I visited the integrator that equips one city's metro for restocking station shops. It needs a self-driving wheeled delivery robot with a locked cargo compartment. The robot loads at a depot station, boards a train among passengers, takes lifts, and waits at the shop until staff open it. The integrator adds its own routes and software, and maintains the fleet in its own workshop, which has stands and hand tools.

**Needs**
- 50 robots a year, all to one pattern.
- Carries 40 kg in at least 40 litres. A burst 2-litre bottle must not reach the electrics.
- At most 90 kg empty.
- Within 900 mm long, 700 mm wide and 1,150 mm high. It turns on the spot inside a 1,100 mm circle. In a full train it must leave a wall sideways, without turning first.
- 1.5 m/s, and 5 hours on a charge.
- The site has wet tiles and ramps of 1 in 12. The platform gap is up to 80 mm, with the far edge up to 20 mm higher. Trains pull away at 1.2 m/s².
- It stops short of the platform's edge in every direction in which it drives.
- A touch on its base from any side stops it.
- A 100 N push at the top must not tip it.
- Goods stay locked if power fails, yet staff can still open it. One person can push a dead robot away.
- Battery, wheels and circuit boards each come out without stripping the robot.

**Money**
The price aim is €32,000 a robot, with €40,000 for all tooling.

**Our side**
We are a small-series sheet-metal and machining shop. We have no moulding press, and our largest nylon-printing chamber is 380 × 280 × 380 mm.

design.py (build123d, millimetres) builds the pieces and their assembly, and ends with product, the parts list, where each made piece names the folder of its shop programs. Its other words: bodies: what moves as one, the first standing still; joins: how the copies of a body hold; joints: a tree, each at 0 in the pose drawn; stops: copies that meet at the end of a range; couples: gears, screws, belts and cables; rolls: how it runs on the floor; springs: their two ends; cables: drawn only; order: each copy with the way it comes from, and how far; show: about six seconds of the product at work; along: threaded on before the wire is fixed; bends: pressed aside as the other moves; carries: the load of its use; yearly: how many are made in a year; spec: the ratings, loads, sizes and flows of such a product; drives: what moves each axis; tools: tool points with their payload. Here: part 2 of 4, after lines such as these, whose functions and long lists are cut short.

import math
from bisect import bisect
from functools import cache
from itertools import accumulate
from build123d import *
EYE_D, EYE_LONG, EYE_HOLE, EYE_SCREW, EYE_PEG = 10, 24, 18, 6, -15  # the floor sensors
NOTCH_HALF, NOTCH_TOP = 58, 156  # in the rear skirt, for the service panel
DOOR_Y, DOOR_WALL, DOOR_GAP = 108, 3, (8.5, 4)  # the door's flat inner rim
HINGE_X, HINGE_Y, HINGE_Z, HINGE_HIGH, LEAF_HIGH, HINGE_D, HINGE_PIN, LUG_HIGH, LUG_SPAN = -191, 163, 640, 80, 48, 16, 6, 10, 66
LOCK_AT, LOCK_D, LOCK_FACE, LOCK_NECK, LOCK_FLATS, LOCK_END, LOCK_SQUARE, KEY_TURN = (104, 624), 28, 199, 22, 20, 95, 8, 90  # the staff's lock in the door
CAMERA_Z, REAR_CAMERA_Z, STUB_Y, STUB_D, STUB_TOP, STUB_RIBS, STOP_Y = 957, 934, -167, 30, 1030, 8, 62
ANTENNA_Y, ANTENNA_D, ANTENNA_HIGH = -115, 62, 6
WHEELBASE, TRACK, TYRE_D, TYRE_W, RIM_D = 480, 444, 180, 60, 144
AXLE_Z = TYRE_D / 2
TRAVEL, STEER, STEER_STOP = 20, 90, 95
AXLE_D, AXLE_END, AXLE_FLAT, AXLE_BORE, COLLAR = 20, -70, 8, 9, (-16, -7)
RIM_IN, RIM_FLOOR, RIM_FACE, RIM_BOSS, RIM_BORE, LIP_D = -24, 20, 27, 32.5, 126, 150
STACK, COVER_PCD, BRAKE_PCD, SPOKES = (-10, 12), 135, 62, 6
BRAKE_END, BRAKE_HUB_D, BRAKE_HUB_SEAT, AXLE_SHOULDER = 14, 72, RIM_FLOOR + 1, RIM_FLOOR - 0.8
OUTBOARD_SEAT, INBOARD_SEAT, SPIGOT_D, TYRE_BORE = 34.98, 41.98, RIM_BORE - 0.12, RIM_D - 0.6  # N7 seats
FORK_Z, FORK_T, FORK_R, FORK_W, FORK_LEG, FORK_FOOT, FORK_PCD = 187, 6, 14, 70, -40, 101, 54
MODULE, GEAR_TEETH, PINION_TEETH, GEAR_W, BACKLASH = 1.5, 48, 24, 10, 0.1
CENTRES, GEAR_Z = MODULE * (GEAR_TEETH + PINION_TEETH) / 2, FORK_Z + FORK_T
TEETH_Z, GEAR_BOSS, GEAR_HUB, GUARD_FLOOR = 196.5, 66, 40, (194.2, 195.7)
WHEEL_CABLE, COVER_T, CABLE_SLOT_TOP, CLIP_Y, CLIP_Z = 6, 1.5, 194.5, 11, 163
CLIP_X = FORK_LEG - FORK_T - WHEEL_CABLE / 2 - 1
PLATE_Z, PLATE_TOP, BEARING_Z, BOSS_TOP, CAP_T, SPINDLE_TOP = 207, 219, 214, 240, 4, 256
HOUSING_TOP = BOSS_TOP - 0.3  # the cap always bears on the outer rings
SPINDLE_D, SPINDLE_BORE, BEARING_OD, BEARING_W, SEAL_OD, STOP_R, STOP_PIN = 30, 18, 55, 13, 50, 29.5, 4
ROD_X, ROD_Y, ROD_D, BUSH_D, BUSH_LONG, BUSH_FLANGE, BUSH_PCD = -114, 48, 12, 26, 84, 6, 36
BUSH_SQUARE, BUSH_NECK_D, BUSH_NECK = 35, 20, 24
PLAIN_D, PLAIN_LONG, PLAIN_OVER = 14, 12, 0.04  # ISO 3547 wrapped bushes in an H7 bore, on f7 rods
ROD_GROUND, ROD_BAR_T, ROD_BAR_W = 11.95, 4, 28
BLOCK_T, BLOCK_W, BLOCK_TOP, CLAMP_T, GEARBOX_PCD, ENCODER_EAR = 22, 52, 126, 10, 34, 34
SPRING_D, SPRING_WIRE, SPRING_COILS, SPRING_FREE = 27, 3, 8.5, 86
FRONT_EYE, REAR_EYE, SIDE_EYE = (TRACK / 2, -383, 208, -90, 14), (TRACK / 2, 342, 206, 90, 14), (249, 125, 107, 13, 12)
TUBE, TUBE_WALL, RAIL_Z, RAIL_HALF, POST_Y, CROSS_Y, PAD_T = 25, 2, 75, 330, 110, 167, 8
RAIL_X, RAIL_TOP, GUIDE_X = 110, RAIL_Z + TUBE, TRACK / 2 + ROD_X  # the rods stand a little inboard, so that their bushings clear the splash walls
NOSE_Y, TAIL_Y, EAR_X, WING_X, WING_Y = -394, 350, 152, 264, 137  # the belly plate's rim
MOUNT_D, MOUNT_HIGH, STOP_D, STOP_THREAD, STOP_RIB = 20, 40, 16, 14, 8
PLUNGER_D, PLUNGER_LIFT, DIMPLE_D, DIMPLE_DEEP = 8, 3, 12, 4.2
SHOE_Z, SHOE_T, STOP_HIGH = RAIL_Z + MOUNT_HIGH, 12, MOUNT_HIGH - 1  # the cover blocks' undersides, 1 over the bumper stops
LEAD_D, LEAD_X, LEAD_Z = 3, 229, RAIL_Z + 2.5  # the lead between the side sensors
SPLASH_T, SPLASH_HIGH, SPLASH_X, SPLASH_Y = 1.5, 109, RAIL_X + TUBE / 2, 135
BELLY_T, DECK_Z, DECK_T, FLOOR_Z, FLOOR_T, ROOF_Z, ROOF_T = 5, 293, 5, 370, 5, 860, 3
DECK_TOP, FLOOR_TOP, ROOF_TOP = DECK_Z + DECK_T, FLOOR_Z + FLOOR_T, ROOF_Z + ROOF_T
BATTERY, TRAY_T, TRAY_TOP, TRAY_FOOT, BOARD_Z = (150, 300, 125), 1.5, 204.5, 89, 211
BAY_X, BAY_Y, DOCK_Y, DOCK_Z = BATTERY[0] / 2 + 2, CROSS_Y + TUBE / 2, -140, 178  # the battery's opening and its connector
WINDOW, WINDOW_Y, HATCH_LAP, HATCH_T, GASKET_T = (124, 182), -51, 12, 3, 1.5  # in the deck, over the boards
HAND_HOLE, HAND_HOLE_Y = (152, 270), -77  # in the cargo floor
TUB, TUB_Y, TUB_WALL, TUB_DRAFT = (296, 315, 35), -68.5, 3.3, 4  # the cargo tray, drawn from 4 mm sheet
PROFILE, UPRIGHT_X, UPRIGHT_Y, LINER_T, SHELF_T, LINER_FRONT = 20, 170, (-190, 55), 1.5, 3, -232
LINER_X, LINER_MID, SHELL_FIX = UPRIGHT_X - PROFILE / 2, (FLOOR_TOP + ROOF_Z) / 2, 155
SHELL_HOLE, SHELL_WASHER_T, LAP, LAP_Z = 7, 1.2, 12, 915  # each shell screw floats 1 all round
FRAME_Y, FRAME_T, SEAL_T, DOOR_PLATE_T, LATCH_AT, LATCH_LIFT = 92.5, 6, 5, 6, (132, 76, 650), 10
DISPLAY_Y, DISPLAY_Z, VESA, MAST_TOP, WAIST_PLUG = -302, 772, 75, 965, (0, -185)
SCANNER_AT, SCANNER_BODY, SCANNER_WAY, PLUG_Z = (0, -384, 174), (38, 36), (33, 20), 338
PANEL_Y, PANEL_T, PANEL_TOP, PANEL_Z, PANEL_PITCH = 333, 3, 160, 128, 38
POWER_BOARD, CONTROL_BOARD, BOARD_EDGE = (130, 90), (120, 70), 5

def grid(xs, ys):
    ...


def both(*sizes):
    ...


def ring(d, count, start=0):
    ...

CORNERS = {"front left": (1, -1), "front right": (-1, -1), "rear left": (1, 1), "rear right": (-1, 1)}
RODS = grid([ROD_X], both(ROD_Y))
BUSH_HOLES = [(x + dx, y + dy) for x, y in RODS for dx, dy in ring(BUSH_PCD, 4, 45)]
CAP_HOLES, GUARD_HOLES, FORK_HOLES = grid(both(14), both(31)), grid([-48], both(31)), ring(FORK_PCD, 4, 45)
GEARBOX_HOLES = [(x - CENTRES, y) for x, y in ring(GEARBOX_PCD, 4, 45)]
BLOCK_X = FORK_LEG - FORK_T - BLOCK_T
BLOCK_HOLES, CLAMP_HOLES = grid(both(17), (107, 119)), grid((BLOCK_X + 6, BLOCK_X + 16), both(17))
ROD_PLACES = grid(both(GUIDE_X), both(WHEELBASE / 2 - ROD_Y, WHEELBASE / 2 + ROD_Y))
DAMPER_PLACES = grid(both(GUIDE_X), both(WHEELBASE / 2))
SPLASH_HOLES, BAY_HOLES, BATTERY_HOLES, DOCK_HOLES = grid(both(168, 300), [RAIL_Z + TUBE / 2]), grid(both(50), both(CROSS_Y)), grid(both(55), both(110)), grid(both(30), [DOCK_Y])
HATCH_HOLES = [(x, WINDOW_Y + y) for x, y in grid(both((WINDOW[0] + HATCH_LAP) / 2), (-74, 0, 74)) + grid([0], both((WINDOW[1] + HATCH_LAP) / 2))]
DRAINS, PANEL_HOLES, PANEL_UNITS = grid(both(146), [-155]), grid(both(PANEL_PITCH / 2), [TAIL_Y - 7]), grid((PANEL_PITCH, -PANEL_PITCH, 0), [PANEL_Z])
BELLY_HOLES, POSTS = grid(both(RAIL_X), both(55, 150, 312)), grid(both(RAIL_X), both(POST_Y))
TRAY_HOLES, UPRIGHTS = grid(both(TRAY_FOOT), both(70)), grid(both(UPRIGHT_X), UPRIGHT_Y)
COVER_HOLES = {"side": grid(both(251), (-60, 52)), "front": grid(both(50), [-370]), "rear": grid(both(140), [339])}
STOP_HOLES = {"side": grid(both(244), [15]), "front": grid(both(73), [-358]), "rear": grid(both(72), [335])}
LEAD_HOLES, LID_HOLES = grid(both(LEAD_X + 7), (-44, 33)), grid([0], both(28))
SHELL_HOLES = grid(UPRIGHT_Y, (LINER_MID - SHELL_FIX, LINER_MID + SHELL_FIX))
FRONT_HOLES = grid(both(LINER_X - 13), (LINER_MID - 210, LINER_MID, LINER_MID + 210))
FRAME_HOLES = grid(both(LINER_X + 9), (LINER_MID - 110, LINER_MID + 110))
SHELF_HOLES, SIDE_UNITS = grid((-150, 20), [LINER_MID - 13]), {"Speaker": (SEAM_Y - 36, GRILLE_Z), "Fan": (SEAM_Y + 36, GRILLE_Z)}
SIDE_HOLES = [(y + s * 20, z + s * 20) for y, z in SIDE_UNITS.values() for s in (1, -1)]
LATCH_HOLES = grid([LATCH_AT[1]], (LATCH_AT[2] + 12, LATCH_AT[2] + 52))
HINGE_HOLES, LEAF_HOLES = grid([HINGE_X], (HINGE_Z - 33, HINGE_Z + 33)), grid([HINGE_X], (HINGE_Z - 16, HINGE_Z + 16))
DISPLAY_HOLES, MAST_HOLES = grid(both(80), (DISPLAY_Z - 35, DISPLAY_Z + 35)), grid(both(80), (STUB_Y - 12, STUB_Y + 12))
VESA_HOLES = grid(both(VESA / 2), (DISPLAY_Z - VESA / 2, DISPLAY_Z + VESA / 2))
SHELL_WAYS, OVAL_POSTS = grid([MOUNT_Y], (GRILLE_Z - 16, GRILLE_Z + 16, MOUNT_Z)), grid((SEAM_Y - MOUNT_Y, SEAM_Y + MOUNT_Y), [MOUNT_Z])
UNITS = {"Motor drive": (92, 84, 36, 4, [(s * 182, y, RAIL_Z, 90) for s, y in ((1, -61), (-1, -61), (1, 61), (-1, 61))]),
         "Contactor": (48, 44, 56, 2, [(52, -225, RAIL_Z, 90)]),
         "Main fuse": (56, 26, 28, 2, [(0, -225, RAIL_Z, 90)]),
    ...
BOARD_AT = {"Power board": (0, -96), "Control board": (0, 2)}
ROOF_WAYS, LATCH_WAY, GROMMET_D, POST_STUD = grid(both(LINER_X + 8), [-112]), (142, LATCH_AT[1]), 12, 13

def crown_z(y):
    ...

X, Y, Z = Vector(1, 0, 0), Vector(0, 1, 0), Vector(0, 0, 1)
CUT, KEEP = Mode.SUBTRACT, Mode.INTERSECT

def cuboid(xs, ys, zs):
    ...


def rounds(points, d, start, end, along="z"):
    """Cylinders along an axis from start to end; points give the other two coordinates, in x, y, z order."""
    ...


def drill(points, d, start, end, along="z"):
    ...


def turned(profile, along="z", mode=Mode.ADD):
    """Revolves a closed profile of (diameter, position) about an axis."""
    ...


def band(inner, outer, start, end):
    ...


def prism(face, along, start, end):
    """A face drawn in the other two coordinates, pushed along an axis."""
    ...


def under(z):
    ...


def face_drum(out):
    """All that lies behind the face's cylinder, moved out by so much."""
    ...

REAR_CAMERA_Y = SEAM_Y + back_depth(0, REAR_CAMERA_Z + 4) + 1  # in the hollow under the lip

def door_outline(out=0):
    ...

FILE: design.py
def make_rim():
    with BuildPart() as part:
        turned([(RIM_BORE + 1, RIM_IN), (RIM_D - 1, RIM_IN), (RIM_D, RIM_IN + 0.5), (RIM_D, -RIM_IN), (LIP_D, -RIM_IN), (LIP_D, RIM_FACE), (52, RIM_FACE), (44, RIM_BOSS), (0, RIM_BOSS),
                (0, RIM_FLOOR + 11), (31, RIM_FLOOR + 11), (31, RIM_FLOOR + 10), (OUTBOARD_SEAT, RIM_FLOOR + 10), (OUTBOARD_SEAT, BRAKE_HUB_SEAT + 0.5), (36, BRAKE_HUB_SEAT),
                (BRAKE_HUB_D, BRAKE_HUB_SEAT), (BRAKE_HUB_D, RIM_FLOOR), (RIM_BORE - 6, RIM_FLOOR), (RIM_BORE - 6, STACK[1]), (RIM_BORE, STACK[1]), (RIM_BORE, RIM_IN + 0.5)], "x")
        drill(ring(COVER_PCD, SPOKES), 4, RIM_IN, RIM_IN + 11, "x")
        drill(ring(COVER_PCD, SPOKES), 3.3, RIM_IN, RIM_IN + 14, "x")
        drill(ring(BRAKE_PCD, 3), 4.5, RIM_FLOOR, RIM_FACE, "x")
        add(prism(spoke_pockets(), "x", RIM_FACE - 4, RIM_FACE), mode=CUT)
    return part.part


def spoke_pockets():
    with BuildSketch() as sketch:
        Circle(61)
        Circle(36, mode=CUT)
        with PolarLocations(48, SPOKES):
            Rectangle(40, 12, mode=CUT)
        fillet(sketch.vertices(), 6)
    return sketch.sketch


def make_hub_cover():
    with BuildPart() as part:
        turned([(30, RIM_IN - 10), (40, RIM_IN - 10), (46, RIM_IN - 4), (LIP_D, RIM_IN - 4), (LIP_D, RIM_IN), (SPIGOT_D, RIM_IN), (SPIGOT_D, RIM_IN + 4.5), (RIM_BORE - 1, RIM_IN + 5),
                (50, RIM_IN + 5), (50, COLLAR[0]), (43, COLLAR[0]), (INBOARD_SEAT, COLLAR[0] - 0.5), (INBOARD_SEAT, COLLAR[0] - 12), (30, COLLAR[0] - 12)], "x")
        drill(ring(COVER_PCD, SPOKES), 4.5, RIM_IN - 4, RIM_IN, "x")
    return part.part


def make_tyre():
    """Solid rubber, with two grooves round it and staggered shoulder blocks. Drawn as it sits: moulded 174.5 outside with a bore of 137, it is stretched on by 5%."""
    r, half, seat = TYRE_D / 2, TYRE_W / 2, TYRE_BORE / 2
    with BuildPart() as part:
        with BuildSketch() as section:
            with BuildLine():
                Polyline((RIM_IN, seat), (-RIM_IN, seat), (-RIM_IN, LIP_D / 2 + 0.5), (half, LIP_D / 2 + 2), (half, r), (-half, r), (-half, LIP_D / 2 + 2), (RIM_IN, LIP_D / 2 + 0.5), close=True)
            make_face()
            fillet(section.vertices().group_by(Axis.Y)[-1], 11)
            with Locations(grid(both(7), [r])):
                Rectangle(3, 6, mode=CUT)
        revolve(axis=Axis.X)
        add([Rot(12 * k + 6 * (s < 0), 0, 0) * cuboid((s * 11, s * 32), (-2.5, 2.5), (r - 8, r + 1)) for k in range(30) for s in (1, -1)], mode=CUT)
    return part.part


def make_stator():
    """27 wound teeth on a keyed spider."""
    with BuildPart() as part:
        turned([(AXLE_D + 0.04, COLLAR[1]), (84, COLLAR[1]), (84, STACK[0]), (90, STACK[0]), (90, STACK[1]), (84, STACK[1]), (84, -3), (30, -3), (30, STACK[1]), (AXLE_D + 0.04, STACK[1])], "x")
        turned(band(110, 113, *STACK), "x")
        add([Rot(360 * k / 27, 0, 0) * cuboid((STACK[0] - 3.5, STACK[1] + 3.5), (-4.4, 4.4), (44, 55.2)) for k in range(27)])
        add(cuboid((COLLAR[1], STACK[1]), (-2.5, 2.5), (-12.3, 0)), mode=CUT)
        drill(ring(BRAKE_PCD, 2), 4.5, COLLAR[1], -3, "x")
        drill([(0, 30)], 8, COLLAR[1], -3, "x")
    return part.part


def sleeve(inner, outer, start, end, along="z"):
    with BuildPart() as part:
        turned(band(inner, outer, start, end), along)
    return part.part


def make_magnet_ring():
    with BuildPart() as part:
        turned(band(120, RIM_BORE - 0.1, *STACK), "x")
        add([Rot(12 * k, 0, 0) * cuboid(STACK, (-5.4, 5.4), (57, 60.5)) for k in range(30)])
    return part.part


def make_brake_body():
    """Magnet, armature, friction disc and counter plate in one case, with the air gap set by its maker."""
    with BuildPart() as part:
        turned([(31, -3), (80, -3), (80, BRAKE_END), (44, BRAKE_END), (44, BRAKE_END - 8), (31, BRAKE_END - 8)], "x")
        drill(ring(BRAKE_PCD, 2), 4, -3, 7, "x")
    return part.part


def make_brake_hub():
    """Piloted in the rim. The friction disc floats on its spline, so no length of the wheel's parts bears on the air gap."""
    flange, start = BRAKE_END + 1, BRAKE_END - 6.5
    with BuildPart() as part:
        turned([(36, start), (42, start), (43.8, start + 1), (43.8, flange), (BRAKE_HUB_D - 0.06, flange), (BRAKE_HUB_D - 0.06, BRAKE_HUB_SEAT), (36, BRAKE_HUB_SEAT)], "x")
        drill(ring(BRAKE_PCD, 3), 4, flange, BRAKE_HUB_SEAT, "x")
    return part.part


def make_wheel_encoder_head():
    with BuildPart() as part:
        add(cuboid((COLLAR[1] - 6.3, COLLAR[1]), (-10, 10), (-33, -23)))
    return part.part


def key(wide, long):
    """DIN 6885 A, lying along x on z = 0."""
    with BuildPart() as part:
        with BuildSketch():
            SlotOverall(long, wide)
        extrude(amount=wide)
    return part.part


def make_motor_plug():
    """An elbow, potted into the axle's bore; its socket looks up."""
    with BuildPart() as part:
        add(rounds([(0, 0)], AXLE_BORE - 0.1, AXLE_END, AXLE_END + 8, "x"))
        add(cuboid((AXLE_END - 14, AXLE_END), (-7, 7), (-7, 7)))
        add(rounds([(AXLE_END - 7, 0)], 12, 7, 16))
    return part.part


# ---------------------------------------------------------------- fork and steering; the origin is on the floor under the steering axis
class Fold:
    """Bent sheet: the corners of one face in a plane; the metal lies to the left of the way they run."""

    def __init__(self, plane, t, r, *corners):
        self.plane, self.t, self.r, self.corners = plane, t, r, [Vector(*c) for c in corners]
        self.ways = [(b - a).normalized() for a, b in zip(self.corners, self.corners[1:])]
        self.lefts = [Vector(-w.Y, w.X) for w in self.ways]
        self.turns = [math.copysign(1, a.cross(b).Z) for a, b in zip(self.ways, self.ways[1:])]

    def centres(self):
        return [c + (a + b) * (self.r + self.t if turn > 0 else -self.r) for c, a, b, turn in zip(self.corners[1:], self.lefts, self.lefts[1:], self.turns)]

    def solid(self, start, end):
        sides = []
        for out in (0, self.t):
            p, edges = self.corners[0] + self.lefts[0] * out, []
            for c, a, b, turn in zip(self.centres(), self.lefts, self.lefts[1:], self.turns):
                r = out - self.r - self.t if turn > 0 else self.r + out
                edges += [Edge.make_line(p, c + a * r), Edge.make_three_point_arc(c + a * r, c + (a + b).normalized() * r, p := c + b * r)]
            sides += [*edges, Edge.make_line(p, self.corners[-1] + self.lefts[-1] * out)]
        ends = [Edge.make_line(self.corners[k], self.corners[k] + self.lefts[k] * self.t) for k in (0, -1)]
        return Solid.extrude(self.plane.offset(start) * Face(Wire(sides + ends)), self.plane.z_dir * (end - start))


FORK = Fold(Plane.XZ, FORK_T, FORK_R, (FORK_LEG, FORK_FOOT), (FORK_LEG, FORK_Z), (FORK_W / 2, FORK_Z))


def make_fork():
    with BuildPart() as part:
        add(FORK.solid(-FORK_W / 2, FORK_W / 2))
        fillet(part.edges().filter_by(Axis.Z).group_by(Axis.X)[-1], FORK_W / 2 - 1)
        fillet(part.edges().filter_by(Axis.X).group_by(Axis.Z)[0], 6)
        drill([(0, 0)], 38.4, FORK_Z, GEAR_Z)
        add(cuboid((FORK_LEG - FORK_T, 0), (-5, 5), (FORK_Z - 22, GEAR_Z)), mode=CUT)  # the wheel cable's way
        drill(FORK_HOLES, 6.6, FORK_Z, GEAR_Z)
        drill(BLOCK_HOLES, 6, FORK_LEG - FORK_T, FORK_LEG, "x")
        drill(LID_HOLES, 4, FORK_Z, GEAR_Z)
        drill([(CLIP_Y, CLIP_Z)], 4, FORK_LEG - FORK_T, FORK_LEG, "x")
    return part.part


def make_cable_cover():
    """It shuts the fork's cable slot toward the tread. It lies between the fork's screws, so that nothing comes within 5 of the tyre."""
    with BuildPart() as part:
        with BuildSketch(Plane.XY.offset(FORK_Z)) as cross:
            Rectangle(14, FORK_W - 2)
            with Locations((FORK_LEG + FORK_R, 0)):
                Rectangle(48, 24, align=(Align.MIN, Align.CENTER))
            fillet(cross.vertices(), 4)
        extrude(amount=-COVER_T)
        drill(LID_HOLES, 4.5, FORK_Z - COVER_T, FORK_Z)
    return part.part


def make_cable_clip():
    leg, zs = FORK_LEG - FORK_T, (CLIP_Z - 5, CLIP_Z + 5)
    with BuildPart() as part:
        add([*rounds([(CLIP_X, 0)], WHEEL_CABLE + 2, *zs), cuboid((leg - 2, leg), (0, CLIP_Y + 5), zs)])
        drill([(CLIP_X, 0)], WHEEL_CABLE, *zs)
        drill([(CLIP_Y, CLIP_Z)], 4.3, leg - 2, leg, "x")
    return part.part


def make_spindle_grommet():
    """Split; it grips the wheel cable, so that the free loop can't slip down the bore."""
    with BuildPart() as part:
        turned([(WHEEL_CABLE, SPINDLE_TOP - 10), (SPINDLE_BORE - 1, SPINDLE_TOP - 10), (SPINDLE_BORE + 0.4, SPINDLE_TOP - 8), (SPINDLE_BORE + 0.4, SPINDLE_TOP), (22, SPINDLE_TOP), (22, SPINDLE_TOP + 1.5),
                (WHEEL_CABLE + 3, SPINDLE_TOP + 1.5), (WHEEL_CABLE, SPINDLE_TOP - 2)])
    return part.part


def block_outline():
    with BuildSketch() as sketch:
        with Locations((0, (BLOCK_TOP + AXLE_Z - AXLE_FLAT + 0.5) / 2)):
            RectangleRounded(BLOCK_W, BLOCK_TOP - AXLE_Z + AXLE_FLAT - 0.5, 3)
        with Locations((0, AXLE_Z - 10)):
            SlotCenterToCenter(20, AXLE_D, rotation=90, mode=CUT)
    return sketch.face()


def make_axle_block():
    """The clamp draws the axle into the half bore by its flat, and stops 0.5 short of the block."""
    with BuildPart() as part:
        add(prism(block_outline(), "x", BLOCK_X, BLOCK_X + BLOCK_T))
        drill(BLOCK_HOLES, 6.6, BLOCK_X, BLOCK_X + BLOCK_T, "x")
        drill(CLAMP_HOLES, 5, AXLE_Z - AXLE_FLAT, AXLE_Z + 4.5)
        drill(CLAMP_HOLES, 4.2, AXLE_Z - AXLE_FLAT, AXLE_Z + 7.5)
    return part.part


def make_axle_clamp():
    with BuildPart() as part:
        with BuildSketch(Plane.XY.offset(AXLE_Z - AXLE_FLAT)), Locations((BLOCK_X + BLOCK_T / 2, 0)):
            RectangleRounded(BLOCK_T + 4, BLOCK_W, 3)
        extrude(amount=-CLAMP_T)
        drill(CLAMP_HOLES, 5.5, 0, AXLE_Z)
    return part.part


def gear_outline(teeth):
    """Involute teeth of 20 degrees, with one on +x."""
    pitch, angle = MODULE * teeth / 2, math.radians(20)
    base, root, tip = pitch * math.cos(angle), pitch - 1.25 * MODULE, pitch + MODULE
    involute = lambda r: math.tan(a := math.acos(min(base / r, 1))) - a
    half = lambda r: (math.pi * MODULE / 2 - BACKLASH) / (2 * pitch) + involute(pitch) - involute(r)
    at, edges = lambda r, a: Vector(r * math.cos(a), r * math.sin(a)), []
    radii = (root, (root + pitch) / 2, pitch, (pitch + tip) / 2, tip)
    for k in range(teeth):
        a, step = 2 * math.pi * k / teeth, 2 * math.pi / teeth
        edges += [Edge.make_spline([at(r, a - half(r)) for r in radii]), Edge.make_three_point_arc(at(tip, a - half(tip)), at(tip, a), at(tip, a + half(tip))),
                  Edge.make_spline([at(r, a + half(r)) for r in radii[::-1]]), Edge.make_three_point_arc(at(root, a + half(root)), at(root, a + step / 2), at(root, a + step - half(root)))]
    return Face(Wire(edges))


TEETH_TOP, SHAFT_END = TEETH_Z + GEAR_W, PLATE_TOP - 19
GEAR_BLANK = [(SPINDLE_D + 1, GEAR_Z), (GEAR_BOSS, GEAR_Z), (GEAR_BOSS, TEETH_Z), (MODULE * (GEAR_TEETH + 2), TEETH_Z), (MODULE * (GEAR_TEETH + 2), TEETH_TOP), (GEAR_HUB, TEETH_TOP),
              (GEAR_HUB, BEARING_Z - 1.5), (GEAR_HUB - 3, BEARING_Z), (SPINDLE_D, BEARING_Z), (SPINDLE_D, GEAR_Z + 0.5)]
PINION_BLANK = [(14, TEETH_Z), (MODULE * (PINION_TEETH + 2), TEETH_Z), (MODULE * (PINION_TEETH + 2), TEETH_TOP), (18, TEETH_TOP), (18, PLATE_TOP - 3),
                (10, PLATE_TOP - 3), (10, SHAFT_END - 0.5), (14, SHAFT_END - 0.5)]


def toothed(blank, teeth):
    with BuildPart() as part:
        turned(blank)
        add(prism(Face(Wire.make_circle(50)) - gear_outline(teeth), "z", TEETH_Z, TEETH_TOP), mode=CUT)
    return part.part


def make_steering_gear():
    with BuildPart() as part:
        add(toothed(GEAR_BLANK, GEAR_TEETH))
        add(cuboid((-16.8, 0), (-2.5, 2.5), (GEAR_Z, BEARING_Z)), mode=CUT)
        drill(FORK_HOLES, 6, GEAR_Z, TEETH_TOP)
        drill([(STOP_R, 0)], STOP_PIN, GEAR_Z, TEETH_TOP)
    return part.part


def make_steering_pinion():
    with BuildPart() as part:
        add(toothed(PINION_BLANK, PINION_TEETH))
        add(cuboid((0, 6.4), (-1.5, 1.5), (TEETH_Z, PLATE_TOP)), mode=CUT)
    return part.part


SPINDLE = [(SPINDLE_BORE + 3, FORK_Z + 1), (38, FORK_Z + 1), (38, GEAR_Z), (SPINDLE_D, GEAR_Z), (SPINDLE_D, BOSS_TOP - 3.5), (27.8, BOSS_TOP - 3.5), (27.8, BOSS_TOP - 0.5), (SPINDLE_D, BOSS_TOP - 0.5),
           (SPINDLE_D, BOSS_TOP + 7), (28, BOSS_TOP + 8), (26, BOSS_TOP + 8), (26, SPINDLE_TOP - 0.5), (25, SPINDLE_TOP), (SPINDLE_BORE + 2, SPINDLE_TOP), (SPINDLE_BORE, SPINDLE_TOP - 1), (SPINDLE_BORE, FORK_Z + 2.5)]
SPINDLE_KEY = GEAR_Z + 12


def make_spindle():
    with BuildPart() as part:
        turned(SPINDLE)
        add(cuboid((-20, 0), (-5, 5), (FORK_Z, CABLE_SLOT_TOP)), mode=CUT)  # the wheel cable's way
        with BuildSketch(Plane.YZ.offset(-11.5)), Locations((0, SPINDLE_KEY)):
            SlotOverall(16, 5, rotation=90)
        extrude(amount=-5, mode=CUT)
    return part.part


def housing_outline():
    with BuildSketch() as sketch:
        with BuildLine():
            half = [(41, 0), (41, 41), (-52, 41), (ROD_X + 20, ROD_Y + 19), (ROD_X - 19, ROD_Y + 19), (ROD_X - 19, 0)]
            Polyline(half[1:-1] + [(x, -y) for x, y in half[-2:0:-1]], close=True)
        make_face()
        fillet(sketch.vertices().group_by(Axis.X)[-1], 40)
        fillet([v for v in sketch.vertices() if v.X < -40], 10)
    return sketch.face()


def boss_outline():
    with BuildSketch() as sketch:
        RectangleRounded(65, 76, 22)
    return sketch.face()


def stop_groove():
    """Its ends meet the stop pin at the hard stops."""
    with BuildSketch() as sketch:
        SlotArc(Edge.make_circle(STOP_R, start_angle=0.4 - STEER_STOP, end_angle=STEER_STOP - 0.4), STOP_PIN + 0.4)
    return sketch.face()


def make_steering_housing():
    with BuildPart() as part:
        add([prism(housing_outline(), "z", PLATE_Z, PLATE_TOP), prism(boss_outline(), "z", PLATE_TOP, HOUSING_TOP)])
        turned([(0, PLATE_Z), (SEAL_OD, PLATE_Z), (SEAL_OD, BEARING_Z), (BEARING_OD, BEARING_Z), (BEARING_OD, HOUSING_TOP - 0.4), (BEARING_OD + 0.8, HOUSING_TOP), (0, HOUSING_TOP)], mode=CUT)
        drill([(-CENTRES, 0)], 20, PLATE_Z, PLATE_TOP)
        drill([(-CENTRES, 0)], 26, PLATE_TOP - 3, PLATE_TOP)  # gearbox pilot
        drill(GEARBOX_HOLES, 4.5, PLATE_Z, PLATE_TOP)
        drill(GEARBOX_HOLES, 8, PLATE_Z, PLATE_Z + 4.5)
        drill(RODS, BUSH_D + 0.1, PLATE_Z, PLATE_TOP)
        drill(BUSH_HOLES + GUARD_HOLES, 4, PLATE_Z, PLATE_TOP)
        drill([(ROD_X, 0)], 6, PLATE_Z, PLATE_TOP)
        drill(CAP_HOLES, 4, HOUSING_TOP - 11, HOUSING_TOP)
        drill(CAP_HOLES, 3.3, HOUSING_TOP - 14, HOUSING_TOP)
        add(prism(stop_groove(), "z", PLATE_Z, PLATE_Z + 5), mode=CUT)
    return part.part


def make_gear_guard():
    """With the housing over it and the gear's boss in its floor, it makes a closed case round the teeth, which is packed with grease."""
    tips = [((0, 0), MODULE * (GEAR_TEETH + 2)), ((-CENTRES, 0), MODULE * (PINION_TEETH + 2))]
    with BuildPart() as part:
        with BuildSketch(Plane.XY.offset(PLATE_Z)), Locations((-43, 0)):
            RectangleRounded(28, 76, 6)
        extrude(amount=-4)
        add([rounds([at], d + 6, GUARD_FLOOR[0], PLATE_Z)[0] for at, d in tips])
        for at, d in tips:
            drill([at], d + 2, GUARD_FLOOR[1], PLATE_Z)
        drill([(0, 0)], GEAR_BOSS + 1, GEAR_Z, PLATE_Z)
        drill(GUARD_HOLES, 4.5, GEAR_Z, PLATE_Z)
    return part.part


def make_bearing_cap():
    with BuildPart() as part:
        add(prism(boss_outline(), "z", BOSS_TOP, BOSS_TOP + CAP_T))
        drill([(0, 0)], 49, BOSS_TOP, BOSS_TOP + CAP_T)
        drill(CAP_HOLES, 4.5, BOSS_TOP, BOSS_TOP + CAP_T)
        drill(grid([0], both(ENCODER_EAR - 1)), 3, BOSS_TOP, BOSS_TOP + CAP_T)
    return part.part


def make_locknut():
    """KM6, M30 x 1.5, self-locking."""
    with BuildPart() as part:
        turned([(SPINDLE_D, BOSS_TOP), (37, BOSS_TOP), (45, BOSS_TOP + 2), (45, BOSS_TOP + 7), (SPINDLE_D, BOSS_TOP + 7)])
        add([Rot(0, 0, 90 * k) * cuboid((20.5, 24), (-2.5, 2.5), (BOSS_TOP, BOSS_TOP + 7)) for k in range(4)], mode=CUT)
    return part.part


def make_steering_encoder():
    low = BOSS_TOP + CAP_T
    with BuildPart() as part:
        add(prism(Face.make_rect(9, 2 * ENCODER_EAR + 7), "z", low, low + 2))
        turned(band(0, 56, low, SPINDLE_TOP - 1))
        drill([(0, 0)], 47, low, low + 5)
        drill([(0, 0)], 39, low, SPINDLE_TOP)
        drill(grid([0], both(ENCODER_EAR - 1)), 3.4, low, low + 2)
    return part.part


GEARMOTOR_Z = PLATE_TOP + 27


def make_gearmotor():
    """The elbow, the planetary stage, the motor and its encoder, lying inboard."""
    x = -CENTRES
    with BuildPart() as part:
        with BuildSketch(Plane.XY.offset(PLATE_TOP)), Locations((x, 0)):
            RectangleRounded(42, 42, 4)
        extrude(amount=48)
        add(rounds([(x, 0)], 26, PLATE_TOP - 2, PLATE_TOP))
        add(rounds([(0, GEARMOTOR_Z)], 42 - 0.5, x - 21, x - 68, "x"))
        with BuildSketch(Plane.YZ.offset(x - 68)), Locations((0, GEARMOTOR_Z)):
            RectangleRounded(40, 40, 5)
        extrude(amount=-66)
        add(rounds([(0, GEARMOTOR_Z)], 36, x - 134, x - 146, "x"))
        drill([(x, 0)], 12.4, PLATE_TOP - 2, PLATE_TOP + 10)
        drill(GEARBOX_HOLES, 4, PLATE_TOP, PLATE_TOP + 11)
    return part.part


def make_gearmotor_shaft():
    with BuildPart() as part:
        turned([(4, SHAFT_END), (10, SHAFT_END), (10, PLATE_TOP - 3), (12.3, PLATE_TOP - 3), (12.3, PLATE_TOP + 9.8), (0, PLATE_TOP + 9.8), (0, SHAFT_END + 11), (4, SHAFT_END + 11)])
        add(cuboid((4, 6.2), (-1.5, 1.5), (SHAFT_END + 1, SHAFT_END + 15)))  # its key
    return part.part


BUSH_FOOT, BUSH_TOP = BUSH_FLANGE - BUSH_LONG, BUSH_FLANGE + BUSH_NECK


def flange_outline():
    with BuildSketch() as sketch:
        RectangleRounded(BUSH_SQUARE, BUSH_SQUARE, 5)
    return sketch.face()


def make_guide_bushing():
    """Its flange stands on z = 0, and its neck centres the spring. A plain bearing in each end takes the overhung wheel's moment and the shocks of sills."""
    with BuildPart() as part:
        add(prism(flange_outline(), "z", 0, BUSH_FLANGE))
        turned([(0, BUSH_FOOT), (BUSH_D, BUSH_FOOT), (BUSH_D, BUSH_FLANGE), (BUSH_NECK_D, BUSH_FLANGE), (BUSH_NECK_D, BUSH_TOP), (0, BUSH_TOP)])
        drill([(0, 0)], PLAIN_D, BUSH_FOOT, BUSH_TOP)
        drill(ring(BUSH_PCD, 4, 45), 4.5, 0, BUSH_FLANGE)
        rims = part.edges().group_by(Axis.Z)
        chamfer(rims[0] + rims[-1], 0.5)
    return part.part


def make_guide_rod():
    """Ground under size, so that it is 12 f7 with its chrome. Its ends stand in the rod bars; the screw at one end holds it while the other is tightened."""
    long = DECK_Z - RAIL_TOP
    end = [(0, 21), (5, 20), (5, 16), (6, 16), (6, 0), (ROD_GROUND - 1, 0), (ROD_GROUND, 0.5)]
    with BuildPart() as part:
        turned(end + [(d, long - s) for d, s in end[::-1]])
    return part.part


def make_rod_bar():
    """One at the foot and one at the head of each pair of rods: its reamed holes keep them at the bushings' pitch."""
    with BuildPart() as part:
        with BuildSketch():
            SlotCenterToCenter(2 * ROD_Y, ROD_BAR_W, rotation=90)
        extrude(amount=ROD_BAR_T)
        drill(grid([0], both(ROD_Y)), ROD_D, 0, ROD_BAR_T)
        drill([(0, 0)], 6.6, 0, ROD_BAR_T)
    return part.part


SPRING_Z, FOOT_Z, HEAD_Z = PLATE_TOP + BUSH_FLANGE, RAIL_TOP + ROD_BAR_T, DECK_Z - ROD_BAR_T
BUMP_SQUEEZE = 4  # the bump buffers bear over the last of the travel, and keep the gearmotor off the upper rod bar
DROOP_BUFFER, BUMP_BUFFER = SPRING_Z - BUSH_LONG - TRAVEL - FOOT_Z, HEAD_Z - SPRING_Z - BUSH_NECK - TRAVEL + BUMP_SQUEEZE
DROOP_D, BUMP_D = 20, 18  # a bump buffer has room to bulge inside its spring


def make_spring():
    """The room that it takes as fitted."""
    return sleeve(SPRING_D - 2 * SPRING_WIRE, SPRING_D, 0, HEAD_Z - SPRING_Z)


def make_front_rebound_spring():
    """Round the damper, between the lower rod bar and the steering housing."""
    return sleeve(SPRING_D - 2 * SPRING_WIRE, SPRING_D, 0, PLATE_Z - FOOT_Z)


def make_rear_rebound_spring():
    return make_front_rebound_spring()


def make_damper_body():
    with BuildPart() as part:
        turned([(6, FOOT_Z), (18, FOOT_Z), (18, FOOT_Z + 76), (6.1, FOOT_Z + 76), (6.1, FOOT_Z + 20), (0, FOOT_Z + 20), (0, FOOT_Z + 16), (6, FOOT_Z + 16)])
    return part.part


def make_damper_rod():
    with BuildPart() as part:
        add(rounds([(0, 0)], 6, FOOT_Z + 45, PLATE_Z + 10))
        with BuildSketch(Plane.XY.offset(PLATE_Z)):
            RegularPolygon(5, 6, major_radius=False)
        extrude(amount=-5)
    return part.part


# ---------------------------------------------------------------- base frame and plates
def tube(along, start, end):
    with BuildSketch() as section:
        RectangleRounded(TUBE, TUBE, 3)
        RectangleRounded(TUBE - 2 * TUBE_WALL, TUBE - 2 * TUBE_WALL, 1, mode=CUT)
    return prism(section.face(), along, start, end)


def make_rail():
    """Its outer side is +x."""
    on_rail = lambda places: [(x - RAIL_X, y) for x, y in places if x > 0]
    with BuildPart() as part:
        add(tube("y", -RAIL_HALF, RAIL_HALF))
        drill(on_rail(ROD_PLACES + DAMPER_PLACES), 6.6, 0, TUBE)
        drill(on_rail(ROD_PLACES + DAMPER_PLACES), 12, -TUBE, 0)  # the screws pass up through the lower wall
        drill(on_rail(BELLY_HOLES), 9, -TUBE, 0)
        drill([(y, 0) for y, _ in SPLASH_HOLES], 3.3, 0, TUBE, "x")
    return part.part


def vented_tube(long):
    with BuildPart() as part:
        add(tube("z", -long / 2, long / 2))
        drill([(0, 0)], 4, 0, TUBE, "x")
    return part.part


CROSS_LONG, POST_LONG, TIE_LONG = 2 * RAIL_X - TUBE, DECK_Z - PAD_T - RAIL_TOP, 2 * POST_Y - TUBE

def make_cross_tube():
    """Its holes vent it for welding; in the middle pair they take the battery tray's rivet nuts."""
    with BuildPart() as part:
        add(tube("z", -CROSS_LONG / 2, CROSS_LONG / 2))
        drill([(0, x) for x, y in BAY_HOLES if y > 0], 9, 0, TUBE, "x")
    return part.part


def make_post():
    return vented_tube(POST_LONG)


def make_upper_rail():
    return vented_tube(TIE_LONG)


def make_post_pad():
    with BuildPart() as part:
        with BuildSketch():
            RectangleRounded(TUBE, TUBE, 3)
            Circle(4, mode=CUT)
        extrude(amount=PAD_T)
    return part.part


def unit_holes(name):
    long, wide, _, screws, _ = UNITS[name]
    return grid(both(long / 2 + 6), both(wide / 2 - 12) if screws == 4 else [0])


def unit_places(name):
    return [Pos(x, y, z) * Rot(0, 0, turn) for x, y, z, turn in UNITS[name][4]]


def unit_screws(level):
    """Where the screws of the units on that plate stand."""
    return [tuple((place * Pos(*hole)).position)[:2] for name in UNITS for place in unit_places(name) if place.position.Z == level for hole in unit_holes(name)]


def plate(half, radius, low, t):
    """A plate that is symmetric across x, from the corners of its +x side."""
    with BuildSketch() as outline:
        with BuildLine():
            Polyline(half + [(-x, y) for x, y in half[::-1]], close=True)
        make_face()
        fillet(outline.vertices(), radius)
    return prism(outline.face(), "z", low, low + t)


def side_eye_places(along=0):
    """The feet of the side sensors' holders, or the places so far along them."""
    x, y, _, turn, _ = SIDE_EYE
    return [Pos(sx * x, sy * y, RAIL_Z) * Rot(0, 0, 90 - 90 * sx + sx * sy * turn) * Pos(along, 0) for sx, sy in CORNERS.values()]


def make_belly_plate():
    low, waist = RAIL_Z - BELLY_T, SPLASH_X + 2.5
    screws, pegs = ([tuple(place.position)[:2] for place in side_eye_places(along)] for along in (EYE_SCREW, EYE_PEG))
    notch = [(SCANNER_WAY[0], SCANNER_AT[1] + SCANNER_WAY[1] + 6), (SCANNER_WAY[0], NOSE_Y)]  # the scanner drops out through it
    ear = [(waist, RAIL_HALF - 28), (EAR_X, RAIL_HALF - 4), (EAR_X, TAIL_Y)]
    with BuildPart() as part:
        add(plate([*notch, (waist, NOSE_Y), (waist, -WING_Y), (WING_X, -WING_Y), (WING_X, WING_Y), (waist, WING_Y), *ear], 5, low, BELLY_T))
        add(plate([(BAY_X, -BAY_Y), (BAY_X, BAY_Y)], 8, low, BELLY_T), mode=CUT)
        drill(BELLY_HOLES + sum(COVER_HOLES.values(), []), 6.6, low, RAIL_Z)
        drill(sum(STOP_HOLES.values(), []), 8.4, low, RAIL_Z)
        drill(pegs, 5.3, low, RAIL_Z)
        drill(ROD_PLACES + DAMPER_PLACES, 13, low, RAIL_Z)
        drill(unit_screws(RAIL_Z) + TRAY_HOLES + PANEL_HOLES + LEAD_HOLES + screws, 4, low, RAIL_Z)
    return part.part


def make_battery_tray():
    """It lies flush in the belly plate, and drops out with the battery on it."""
    low = RAIL_Z - BELLY_T
    with BuildPart() as part:
        add(plate([(BAY_X - 0.5, 0.5 - BAY_Y), (BAY_X - 0.5, BAY_Y - 0.5)], 7.5, low, BELLY_T))
        drill(BAY_HOLES + BATTERY_HOLES, 6.6, low, RAIL_Z)
    return part.part


def make_cover_mount():
    """A rubber bobbin with a stud above and a thread below."""
    with BuildPart() as part:
        add([*rounds([(0, 0)], MOUNT_D, 0, MOUNT_HIGH), *rounds([(0, 0)], 6, MOUNT_HIGH, MOUNT_HIGH + 10)])
        drill([(0, 0)], 6, 0, 6.5)
    return part.part


def make_bumper_stop():
    """A pillar under a cover block: its side ends the bumper's stroke, and its top bears whoever leans on the cover."""
    with BuildPart() as part:
        turned([(8, 0), (STOP_D, 0), (STOP_D, STOP_HIGH - 0.5), (STOP_D - 1, STOP_HIGH), (0, STOP_HIGH), (0, STOP_THREAD + 5.2), (6.8, STOP_THREAD + 4), (6.8, STOP_THREAD), (8, STOP_THREAD)])
    return part.part


def make_lead_clip():
    """A P-clip, with its screw at the origin."""
    lead = (LEAD_X - LEAD_HOLES[0][0], LEAD_Z - RAIL_Z)
    with BuildPart() as part:
        add([*rounds([lead], LEAD_D + 1.8, -4, 4, "y"), cuboid((lead[0], 4), both(4), (0, 2))])
        drill([lead], LEAD_D, -4, 4, "y")
        drill([(0, 0)], 4.3, 0, 2)
    return part.part


SPLASH = Fold(Plane.XY, SPLASH_T, 1.5, (SPLASH_X, RAIL_HALF), (SPLASH_X, SPLASH_Y), (WING_X - 5, SPLASH_Y))
SERVICE = Fold(Plane.YZ, PANEL_T, 3, (PANEL_Y - PANEL_T, PANEL_TOP), (PANEL_Y - PANEL_T, RAIL_Z), (TAIL_Y, RAIL_Z))


def make_splash_wall():
    """It parts a wheel from the electrics. It has holes along both edges, so that, turned over, it fits the other hand."""
    with BuildPart() as part:
        add(SPLASH.solid(-SPLASH_HIGH / 2, SPLASH_HIGH / 2))
        drill(grid([y for y, _ in SPLASH_HOLES if y > 0], both((SPLASH_HIGH - TUBE) / 2)), 4.5, SPLASH_X, SPLASH_X + SPLASH_T, "x")
    return part.part


def make_service_panel():
    """It keeps the isolator, the charging socket and the brakes' release on the chassis, behind the notch in the skirt."""
    with BuildPart() as part:
        add(SERVICE.solid(-NOTCH_HALF - 2, NOTCH_HALF + 2))
        drill(PANEL_HOLES, 4.5, RAIL_Z, RAIL_Z + PANEL_T)
        drill(PANEL_UNITS, 22.3, PANEL_Y - PANEL_T, PANEL_Y, "y")
    return part.part


def window_outline(out=0):
    with BuildSketch() as sketch, Locations((0, WINDOW_Y)):
        RectangleRounded(WINDOW[0] + 2 * out, WINDOW[1] + 2 * out, 4 + out / 2)
    return sketch.face()


def make_deck_plate():
    """It roofs the boards; what is spilt on it runs through the drains into the front wheel wells."""
    with BuildPart() as part:
        add(plate([(130, -304), (130, -226), (182, -160), (182, 100), (130, 160), (130, 304)], 12, DECK_Z, DECK_T))
        drill(ROD_PLACES, 6.6, DECK_Z, DECK_TOP)
        drill(POSTS, 9, DECK_Z, DECK_TOP)
        drill([WAIST_PLUG], 30.4, DECK_Z, DECK_TOP)
        drill(DRAINS, 8, DECK_Z, DECK_TOP)
        drill(HATCH_HOLES, 4, DECK_Z, DECK_TOP)
        add(prism(window_outline(), "z", DECK_Z, DECK_TOP), mode=CUT)
    return part.part


def make_hatch_gasket():
    with BuildPart() as part:
        add(prism(window_outline(HATCH_LAP) - window_outline(), "z", DECK_TOP, DECK_TOP + GASKET_T))
        drill(HATCH_HOLES, 4.5, DECK_TOP, DECK_TOP + GASKET_T)
    return part.part


def make_deck_hatch():
    """Under it lie the blade fuses and the boards' plugs and screws."""
    low = DECK_TOP + GASKET_T
    with BuildPart() as part:
        add(prism(window_outline(HATCH_LAP), "z", low, low + HATCH_T))
        drill(HATCH_HOLES, 4.5, low, low + HATCH_T)
    return part.part


TRAY_X = BATTERY[0] / 2 + 1
TRAY = Fold(Plane.XZ, TRAY_T, 1.5, (-TRAY_FOOT - 8, RAIL_Z), (-TRAY_X, RAIL_Z), (-TRAY_X, TRAY_TOP - TRAY_T), (TRAY_X, TRAY_TOP - TRAY_T), (TRAY_X, RAIL_Z), (TRAY_FOOT + 8, RAIL_Z))


def board_holes(size):
    return grid(both(size[0] / 2 - BOARD_EDGE), both(size[1] / 2 - BOARD_EDGE))


BOARD_POSTS = [(x + BOARD_AT[name][0], y + BOARD_AT[name][1]) for name, size in (("Power board", POWER_BOARD), ("Control board", CONTROL_BOARD)) for x, y in board_holes(size)]


def make_battery_hood():
    """It guides the battery up onto its socket, and carries the boards and the computer."""
    with BuildPart() as part:
        add(TRAY.solid(-BATTERY[1] / 2, BATTERY[1] / 2))
        drill(TRAY_HOLES, 4.5, RAIL_Z, RAIL_Z + TRAY_T)
        drill(BOARD_POSTS, 4.2, TRAY_TOP - TRAY_T, TRAY_TOP)
        drill(DOCK_HOLES, 4.5, TRAY_TOP - TRAY_T, TRAY_TOP)
        drill(unit_screws(BOARD_Z), 7.1, TRAY_TOP - TRAY_T, TRAY_TOP)
    return part.part


def make_battery_pad():
    with BuildPart() as part:
        with BuildSketch(Plane.XY.offset(RAIL_Z + BATTERY[2])):
            RectangleRounded(90, BATTERY[1] - 60, 10)
        extrude(amount=4)
    return part.part


def dock_plug(out=0, deeper=0):
    return cuboid(both(22 + out), (DOCK_Y - 7 - out, DOCK_Y + 7 + out), (DOCK_Z, DOCK_Z + 12 + deeper))


def make_battery():
    """Its plug stands in a step of the case and looks up, so that nothing sticks out sideways."""
    wide, long, high = BATTERY
    with BuildPart() as part:
        with BuildSketch(Plane.XY.offset(RAIL_Z)):
            RectangleRounded(wide, long + 4, 8)
        extrude(amount=high)
        add(cuboid(both(40), (-long, DOCK_Y + 15), (DOCK_Z, RAIL_Z + high)), mode=CUT)
        add(dock_plug())
        drill(BATTERY_HOLES, 6, RAIL_Z, RAIL_Z + 10)
    return part.part


def make_battery_socket():
    top = TRAY_TOP - TRAY_T
    with BuildPart() as part:
        add(cuboid(both(36), (DOCK_Y - 12, DOCK_Y + 12), (DOCK_Z + 1, top)))
        add(dock_plug(0.1, 1), mode=CUT)
        drill(DOCK_HOLES, 4, top - 9, top)
    return part.part


def board(size):
    with BuildPart() as part:
        with BuildSketch():
            Rectangle(*size)
        extrude(amount=1.6)
        drill(board_holes(size), 3.2, 0, 1.6)
    return part.part


def make_power_board():
    return board(POWER_BOARD)


def make_control_board():
    return board(CONTROL_BOARD)


def boxed_unit(name):
    """A case on a foot with screw lugs; large ones have fins."""
    long, wide, high = UNITS[name][:3]
    with BuildPart() as part:
        with BuildSketch():
            RectangleRounded(long + 22, wide, 3)
        extrude(amount=3)
        with BuildSketch():
            RectangleRounded(long, wide, 3.5)
        extrude(amount=high)
        if wide > 45 and name != "Modem":
            add([cuboid((x - 2, x + 2), (-wide, wide), (high - 6, high)) for x in range(12 - long // 2, long // 2 - 8, 8)], mode=CUT)
        if name == "Ultrasonic sensor":
            drill([(0, high - 9)], 14, -wide / 2, 1 - wide / 2, "y")
        if name == "Bumper switch":
            ball = MOUNT_HIGH + PLUNGER_LIFT - PLUNGER_D / 2
            add(rounds([(0, 0)], PLUNGER_D + 1, high, ball - 3))
            with Locations((0, 0, ball)):
                Sphere(PLUNGER_D / 2)
        drill(unit_holes(name), 3.4 if unit_places(name)[0].position.Z == ROOF_TOP else 4.5, 0, 3)
    return part.part


def make_scanner():
    with BuildPart() as part:
        add([prism(Face.make_rect(60, 14), "z", 0, 3), prism(Face.make_rect(38, 36), "z", 0, 18), *rounds([(0, 0)], 30, 18, 42)])
        drill(grid(both(25), [0]), 3.4, 0, 3)
    return part.part


def panel_unit(profile):
    """Round, for a panel hole; the panel's face is z = 0."""
    with BuildPart() as part:
        turned([(0, profile[0][1]), *profile, (0, profile[-1][1])])
    return part.part


def make_stop_button():
    return panel_unit([(22, -42), (22, 0), (30, 0), (30, 3), (18, 3), (18, 7), (30, 7), (30, 11), (22, 14)])


def make_isolator():
    with BuildPart() as part:
        add(panel_unit([(22, -40), (22, 0), (32, 0), (32, 3), (22, 4)]))
        add(cuboid((-3, 3), (-11, 11), (4, 13)))
    return part.part


def make_charging_socket():
    return panel_unit([(22, -32), (22, 0), (32, 0), (32, 3), (26, 3), (26, 9), (24, 10)])


def make_release_switch():
    with BuildPart() as part:
        add(panel_unit([(22, -36), (22, 0), (30, 0), (30, 3), (20, 3), (20, 8)]))
        add(cuboid((-1, 1), (-5, 5), (4, 8)), mode=CUT)
    return part.part


def make_antenna():
    return panel_unit([(16, -15), (16, 0), (ANTENNA_D, 0), (ANTENNA_D, ANTENNA_HIGH - 2.5), (ANTENNA_D - 2, ANTENNA_HIGH - 0.8), (ANTENNA_D - 6, ANTENNA_HIGH)])


def make_waist_connector():
    return panel_unit([(30, -24), (30, 0), (40, 0), (40, 3), (32, 3), (32, 16)])


def make_waist_plug():
    """An elbow with a bayonet ring; the deck is z = 0, and its leads leave toward +y."""
    axis = PLUG_Z - DECK_TOP
    with BuildPart() as part:
        turned([(32.1, 3), (38, 3), (38, 22), (28, 24), (28, axis + 10), (22, axis + 14), (0, axis + 14), (0, 16), (32.1, 16)])
        add(rounds([(0, axis)], 22, 0, 26, "y"))
    return part.part


def hex_nut(d, across, high):
    with BuildPart() as part:
        with BuildSketch():
            RegularPolygon(across / 2, 6, major_radius=False)
            Circle(d / 2, mode=CUT)
        extrude(amount=high)
    return part.part


# ---------------------------------------------------------------- inside the body
POST_HIGH, POST_FLATS = FLOOR_Z - DECK_TOP, 19
WAIST_POST = [(0, -POST_STUD), (6.4, -POST_STUD), (8, 0.8 - POST_STUD), (8, -3), (6.2, -3), (6.2, 0), (24, 0), (24, POST_HIGH), (8, POST_HIGH), (8, POST_HIGH - 16), (6.8, POST_HIGH - 16),
              (6.8, POST_HIGH - 20), (0, POST_HIGH - 21.2)]


def make_waist_post():
    """A hexagon pillar: its M8 stud clamps the deck to the frame, and the body is screwed onto it."""
    with BuildPart() as part:
        turned(WAIST_POST)
        add(prism(Face(Wire.make_polygon(ring(POST_FLATS / math.cos(math.pi / 6), 6))), "z", -POST_STUD, POST_HIGH), mode=KEEP)
    return part.part


def make_floor_plate():
    with BuildPart() as part:
        add(plate([(LINER_X - 4, LINER_FRONT - 2), (LINER_X + 3, -204), (177, -202), (180, -190), (180, 68), (LINER_X + 3, 70), (LINER_X, FRAME_Y), (RAIL_X + 14, POST_Y + 14)], 2, FLOOR_Z, FLOOR_T))
        drill(POSTS, 9, FLOOR_Z, FLOOR_TOP)
        drill(UPRIGHTS, 6.6, FLOOR_Z, FLOOR_TOP)
        with BuildSketch(Plane.XY.offset(FLOOR_Z)), Locations((0, HAND_HOLE_Y)):
            RectangleRounded(*HAND_HOLE, 12)  # with the tray out, hands reach the waist plug and the deck's hatch
        extrude(amount=FLOOR_T, mode=CUT)
    return part.part


def tub_body(inset, high):
    """The tray's outside, moved in by so much; two dimples sit over the front body screws."""
    wide, long, deep = TUB
    narrower, low = 2 * (inset + (deep - inset) * math.tan(math.radians(TUB_DRAFT))), FLOOR_TOP + inset
    with BuildPart() as part:
        with BuildSketch(Plane.XY.offset(low)), Locations((0, TUB_Y)):
            RectangleRounded(wide - narrower, long - narrower, 18 - inset)
        extrude(amount=high - inset, taper=-TUB_DRAFT)
        fillet(part.edges().group_by(Axis.Z)[0], 8 - inset)
        add([Solid.make_cone(16 + inset / 2, 10 + inset / 2, 6, Plane((x, y, low))) for x, y in POSTS if y < 0], mode=CUT)
    return part.part


def make_cargo_tray():
    """It holds 2.5 litres of whatever leaks. Lifted by 160, it comes out level through the open door, with 8 to spare at each side."""
    with BuildPart() as part:
        add(tub_body(0, TUB[2]))
        add(tub_body(TUB_WALL, TUB[2] + 1), mode=CUT)
    return part.part


def profile_section():
    """20 x 20, with four 6 mm T-slots."""
    with BuildSketch() as sketch:
        RectangleRounded(PROFILE, PROFILE, 1.5)
        with PolarLocations(0, 4):
            Polygon((10, 3), (8.2, 3), (8.2, 5.5), (6.8, 5.5), (4.2, 2.9), (4.2, -2.9), (6.8, -5.5), (8.2, -5.5), (8.2, -3), (10, -3), align=None, mode=CUT)
        Circle(2.5, mode=CUT)
    return sketch.face()


def make_upright():
    half = (ROOF_Z - FLOOR_TOP) / 2
    with BuildPart() as part:
        add(prism(profile_section(), "z", -half, half))
        drill([(0, 0)], 6, -half, 18 - half)
        drill([(0, 0)], 6, half, half - 18)
        drill(grid([0], both(SHELL_FIX)), SHELL_HOLE, -10, 10, "x")
    return part.part


def make_roof_plate():
    with BuildPart() as part:
        add(plate([(LINER_X - 3, LINER_FRONT - 2), (LINER_X, -204), (179, -200), (179, 65), (LINER_X - 6, 72), (LINER_X - 14, FRAME_Y)], 2, ROOF_Z, ROOF_T))
        drill(UPRIGHTS, 6.6, ROOF_Z, ROOF_TOP)
        drill([*ROOF_WAYS, LATCH_WAY], GROMMET_D, ROOF_Z, ROOF_TOP)
        drill(MAST_HOLES + unit_screws(ROOF_TOP), 3, ROOF_Z, ROOF_TOP)
    return part.part


def make_grommet():
    lip = GROMMET_D + 3
    with BuildPart() as part:
        turned([(8, -2), (lip - 2, -2), (lip, 0), (GROMMET_D, 0), (GROMMET_D, ROOF_T), (lip, ROOF_T), (lip, ROOF_T + 2), (8, ROOF_T + 2)])
    return part.part


def side_fold(side):
    corners = [(side * (LINER_X - 22), LINER_FRONT), (side * LINER_X, LINER_FRONT), (side * LINER_X, FRAME_Y - LINER_T), (side * (LINER_X + 19), FRAME_Y - LINER_T)]
    return Fold(Plane.XY, LINER_T, 1.5, *corners[::side])


def side_panel(side):
    x = side * LINER_X
    with BuildPart() as part:
        add(side_fold(side).solid(FLOOR_TOP + 0.5, ROOF_Z - 0.5))
        add(cuboid((x - side * 5, x + side * 25), (FRAME_Y - 5, FRAME_Y), (LINER_MID + 135, ROOF_Z)), mode=CUT)
        drill(SHELL_HOLES, SHELL_HOLE, x, x - side * LINER_T, "x")
        drill(SHELF_HOLES + SIDE_HOLES + OVAL_POSTS, 4.5, x, x - side * LINER_T, "x")
        if side > 0:
            with BuildSketch(Plane.YZ.offset(x)), Locations(LATCH_HOLES):
                SlotOverall(7.5, 4.5)  # the latch is set along these to squeeze the seal
            extrude(amount=-LINER_T, mode=CUT)
        drill([p for p in FRONT_HOLES if p[0] * side > 0], 5.4, LINER_FRONT, LINER_FRONT + LINER_T, "y")
        drill([p for p in FRAME_HOLES if p[0] * side > 0], 5.4, FRAME_Y - LINER_T, FRAME_Y, "y")
    return part.part


def make_left_panel():
    return side_panel(1)


def make_right_panel():
    return side_panel(-1)


def make_front_panel():
    with BuildPart() as part:
        with BuildSketch(Plane.XZ.offset(-LINER_FRONT)), Locations((0, LINER_MID)):
            RectangleRounded(2 * LINER_X - 6, ROOF_Z - FLOOR_TOP - 1, 3)
        extrude(amount=LINER_T)
        drill(FRONT_HOLES + DISPLAY_HOLES, 4.5, LINER_FRONT - LINER_T, LINER_FRONT, "y")
    return part.part


SHELF_X, SHELF_Z = LINER_X - LINER_T - SHELF_T, LINER_MID - SHELF_T
SHELF = Fold(Plane.XZ, SHELF_T, 3, (-SHELF_X, LINER_MID - 24), (-SHELF_X, SHELF_Z), (SHELF_X, SHELF_Z), (SHELF_X, LINER_MID - 24))
DISPLAY_BRACKET = Fold(Plane.XY, LINER_T, 1.5, (90, LINER_FRONT - LINER_T), (62, LINER_FRONT - LINER_T), (62, DISPLAY_Y + LINER_T), (-62, DISPLAY_Y + LINER_T), (-62, LINER_FRONT - LINER_T), (-90, LINER_FRONT - LINER_T))
MAST = Fold(Plane.XZ, ROOF_T, 3, (-90, ROOF_TOP), (-60, ROOF_TOP), (-60, MAST_TOP - ROOF_T), (60, MAST_TOP - ROOF_T), (60, ROOF_TOP), (90, ROOF_TOP))
STRIKER_Y, STRIKER_Z = LOCK_END - 3.3, LATCH_AT[2] - 12
STRIKER = Fold(Plane.YZ, 3, 3, (LATCH_AT[1] - 12, STRIKER_Z), (STRIKER_Y, STRIKER_Z), (STRIKER_Y, LOCK_AT[1] - 10))


def make_shelf():
    with BuildPart() as part:
        add(SHELF.solid(-50, -LINER_FRONT - 8))
        drill(SHELF_HOLES, 5.4, -LINER_X, LINER_X, "x")
    return part.part


def make_display_bracket():
    with BuildPart() as part:
        add(DISPLAY_BRACKET.solid(DISPLAY_Z - 50, DISPLAY_Z + 50))
        drill(DISPLAY_HOLES, 5.4, LINER_FRONT - 5, LINER_FRONT, "y")
        drill(VESA_HOLES, 4.5, DISPLAY_Y, DISPLAY_Y + 5, "y")  # VESA 75
    return part.part


def make_display():
    with BuildPart() as part:
        with BuildSketch(Plane.XZ.offset(-DISPLAY_Y)), Locations((0, DISPLAY_Z)):
            RectangleRounded(300, 170, 6)
        extrude(amount=16)
        drill(VESA_HOLES, 4, DISPLAY_Y - 9, DISPLAY_Y, "y")
    return part.part


def make_lidar_bracket():
    with BuildPart() as part:
        add(MAST.solid(-STUB_Y - 22, -STUB_Y + 22))
        drill(MAST_HOLES, 3.4, ROOF_Z, ROOF_TOP + 5)
        drill([(0, STUB_Y)], 16.4, MAST_TOP - 5, MAST_TOP)
    return part.part


def make_top_lidar():
    """The stub on the crown; its M16 neck hangs below z = 0."""
    top, low = STUB_TOP - MAST_TOP, crown_z(STUB_Y + STUB_D / 2) + 0.5 - MAST_TOP
    with BuildPart() as part:
        add(panel_unit([(16, -14), (16, 0), (22, 0), (22, low), (STUB_D, low), (STUB_D, low + 10), (STUB_D - 4, low + 11), (STUB_D - 4, top - 6), (STUB_D, top - 5), (STUB_D, top - 1), (STUB_D - 2, top)]))
        add(rounds(ring(STUB_D - 3.6, STUB_RIBS, 180 / STUB_RIBS), 3, low + 9, top - 4))
    return part.part


def make_front_camera():
    with BuildPart() as part:
        add(cuboid((-22, 22), (-320, -282), (CAMERA_Z - 7, CAMERA_Z + 7)))
        add(face_drum(0), mode=KEEP)
        add(cuboid((-13.8, 13.8), (-320, -290), (CAMERA_Z - 3.8, CAMERA_Z + 3.8)) & face_drum(1.5))
    return part.part


def make_rear_camera():
    with BuildPart() as part:
        add(rounds([(0, REAR_CAMERA_Z)], 8, REAR_CAMERA_Y - 35, REAR_CAMERA_Y, "y"))
    return part.part


def side_unit(high, mouth):
    """Square, with two tapped corners; its back is z = 0."""
    with BuildPart() as part:
        with BuildSketch():
            RectangleRounded(50, 50, 5)
        extrude(amount=high)
        add(Solid.make_cone(mouth / 2, 22, 6, Plane.XY.offset(high - 6)), mode=CUT)
        drill([(20, 20), (-20, -20)], 4, 0, 9)
    return part.part


def make_door_frame():
    """It is the cargo room's rear wall too, down to the floor and out to both side panels."""
    ys = (FRAME_Y, FRAME_Y + FRAME_T)
    with BuildPart() as part:
        add([prism(door_outline(), "y", *ys), cuboid((HINGE_X - 10, -170), ys, (HINGE_Z - 44, HINGE_Z + 44)), cuboid(both(LINER_X + 6), ys, (FLOOR_TOP + 0.5, HINGE_Z))])
        add(prism(door_outline(-23), "y", *ys) & under(ROOF_Z), mode=CUT)
        drill(HINGE_HOLES, 6.6, *ys, "y")
        drill(FRAME_HOLES, 4.5, *ys, "y")
        add([Solid.make_cone(4.5, 2.25, 2.25, Plane((x, FRAME_Y + FRAME_T, z), z_dir=-Y)) for x, z in FRAME_HOLES], mode=CUT)
    return part.part


def make_door_seal():
    """Soft open-cell foam, inside the frame's screws. Drawn free; the shut door presses it 30% thinner, with about 20 N."""
    with BuildPart() as part:
        add(prism(door_outline(-16) - door_outline(-16 - SEAL_T), "y", FRAME_Y + FRAME_T, FRAME_Y + FRAME_T + SEAL_T))
    return part.part


def lock_neck(play, start, end):
    """M22 with two flats, which keep the lock from turning."""
    x, z = LOCK_AT
    return rounds([LOCK_AT], LOCK_NECK + play, start, end, "y")[0] & cuboid([x + v for v in both((LOCK_FLATS + play) / 2)], (start - 1, end + 1), (z - LOCK_D, z + LOCK_D))


def make_door_plate():
    low, (x, z) = DOOR_Y - DOOR_PLATE_T, LOCK_AT
    with BuildPart() as part:
        add(prism(door_outline() - door_outline(-26), "y", low, DOOR_Y))
        add([cuboid((HINGE_X - HINGE_D / 2, -170), (low, DOOR_Y), (HINGE_Z - LEAF_HIGH / 2 + 1, HINGE_Z + LEAF_HIGH / 2 - 1)),
             cuboid((x - 20, 165), (low, DOOR_Y), (z - 22, z + 22))])
        drill(LEAF_HOLES, 5.5, low, DOOR_Y, "y")
        add(lock_neck(0.3, low, DOOR_Y), mode=CUT)
    return part.part
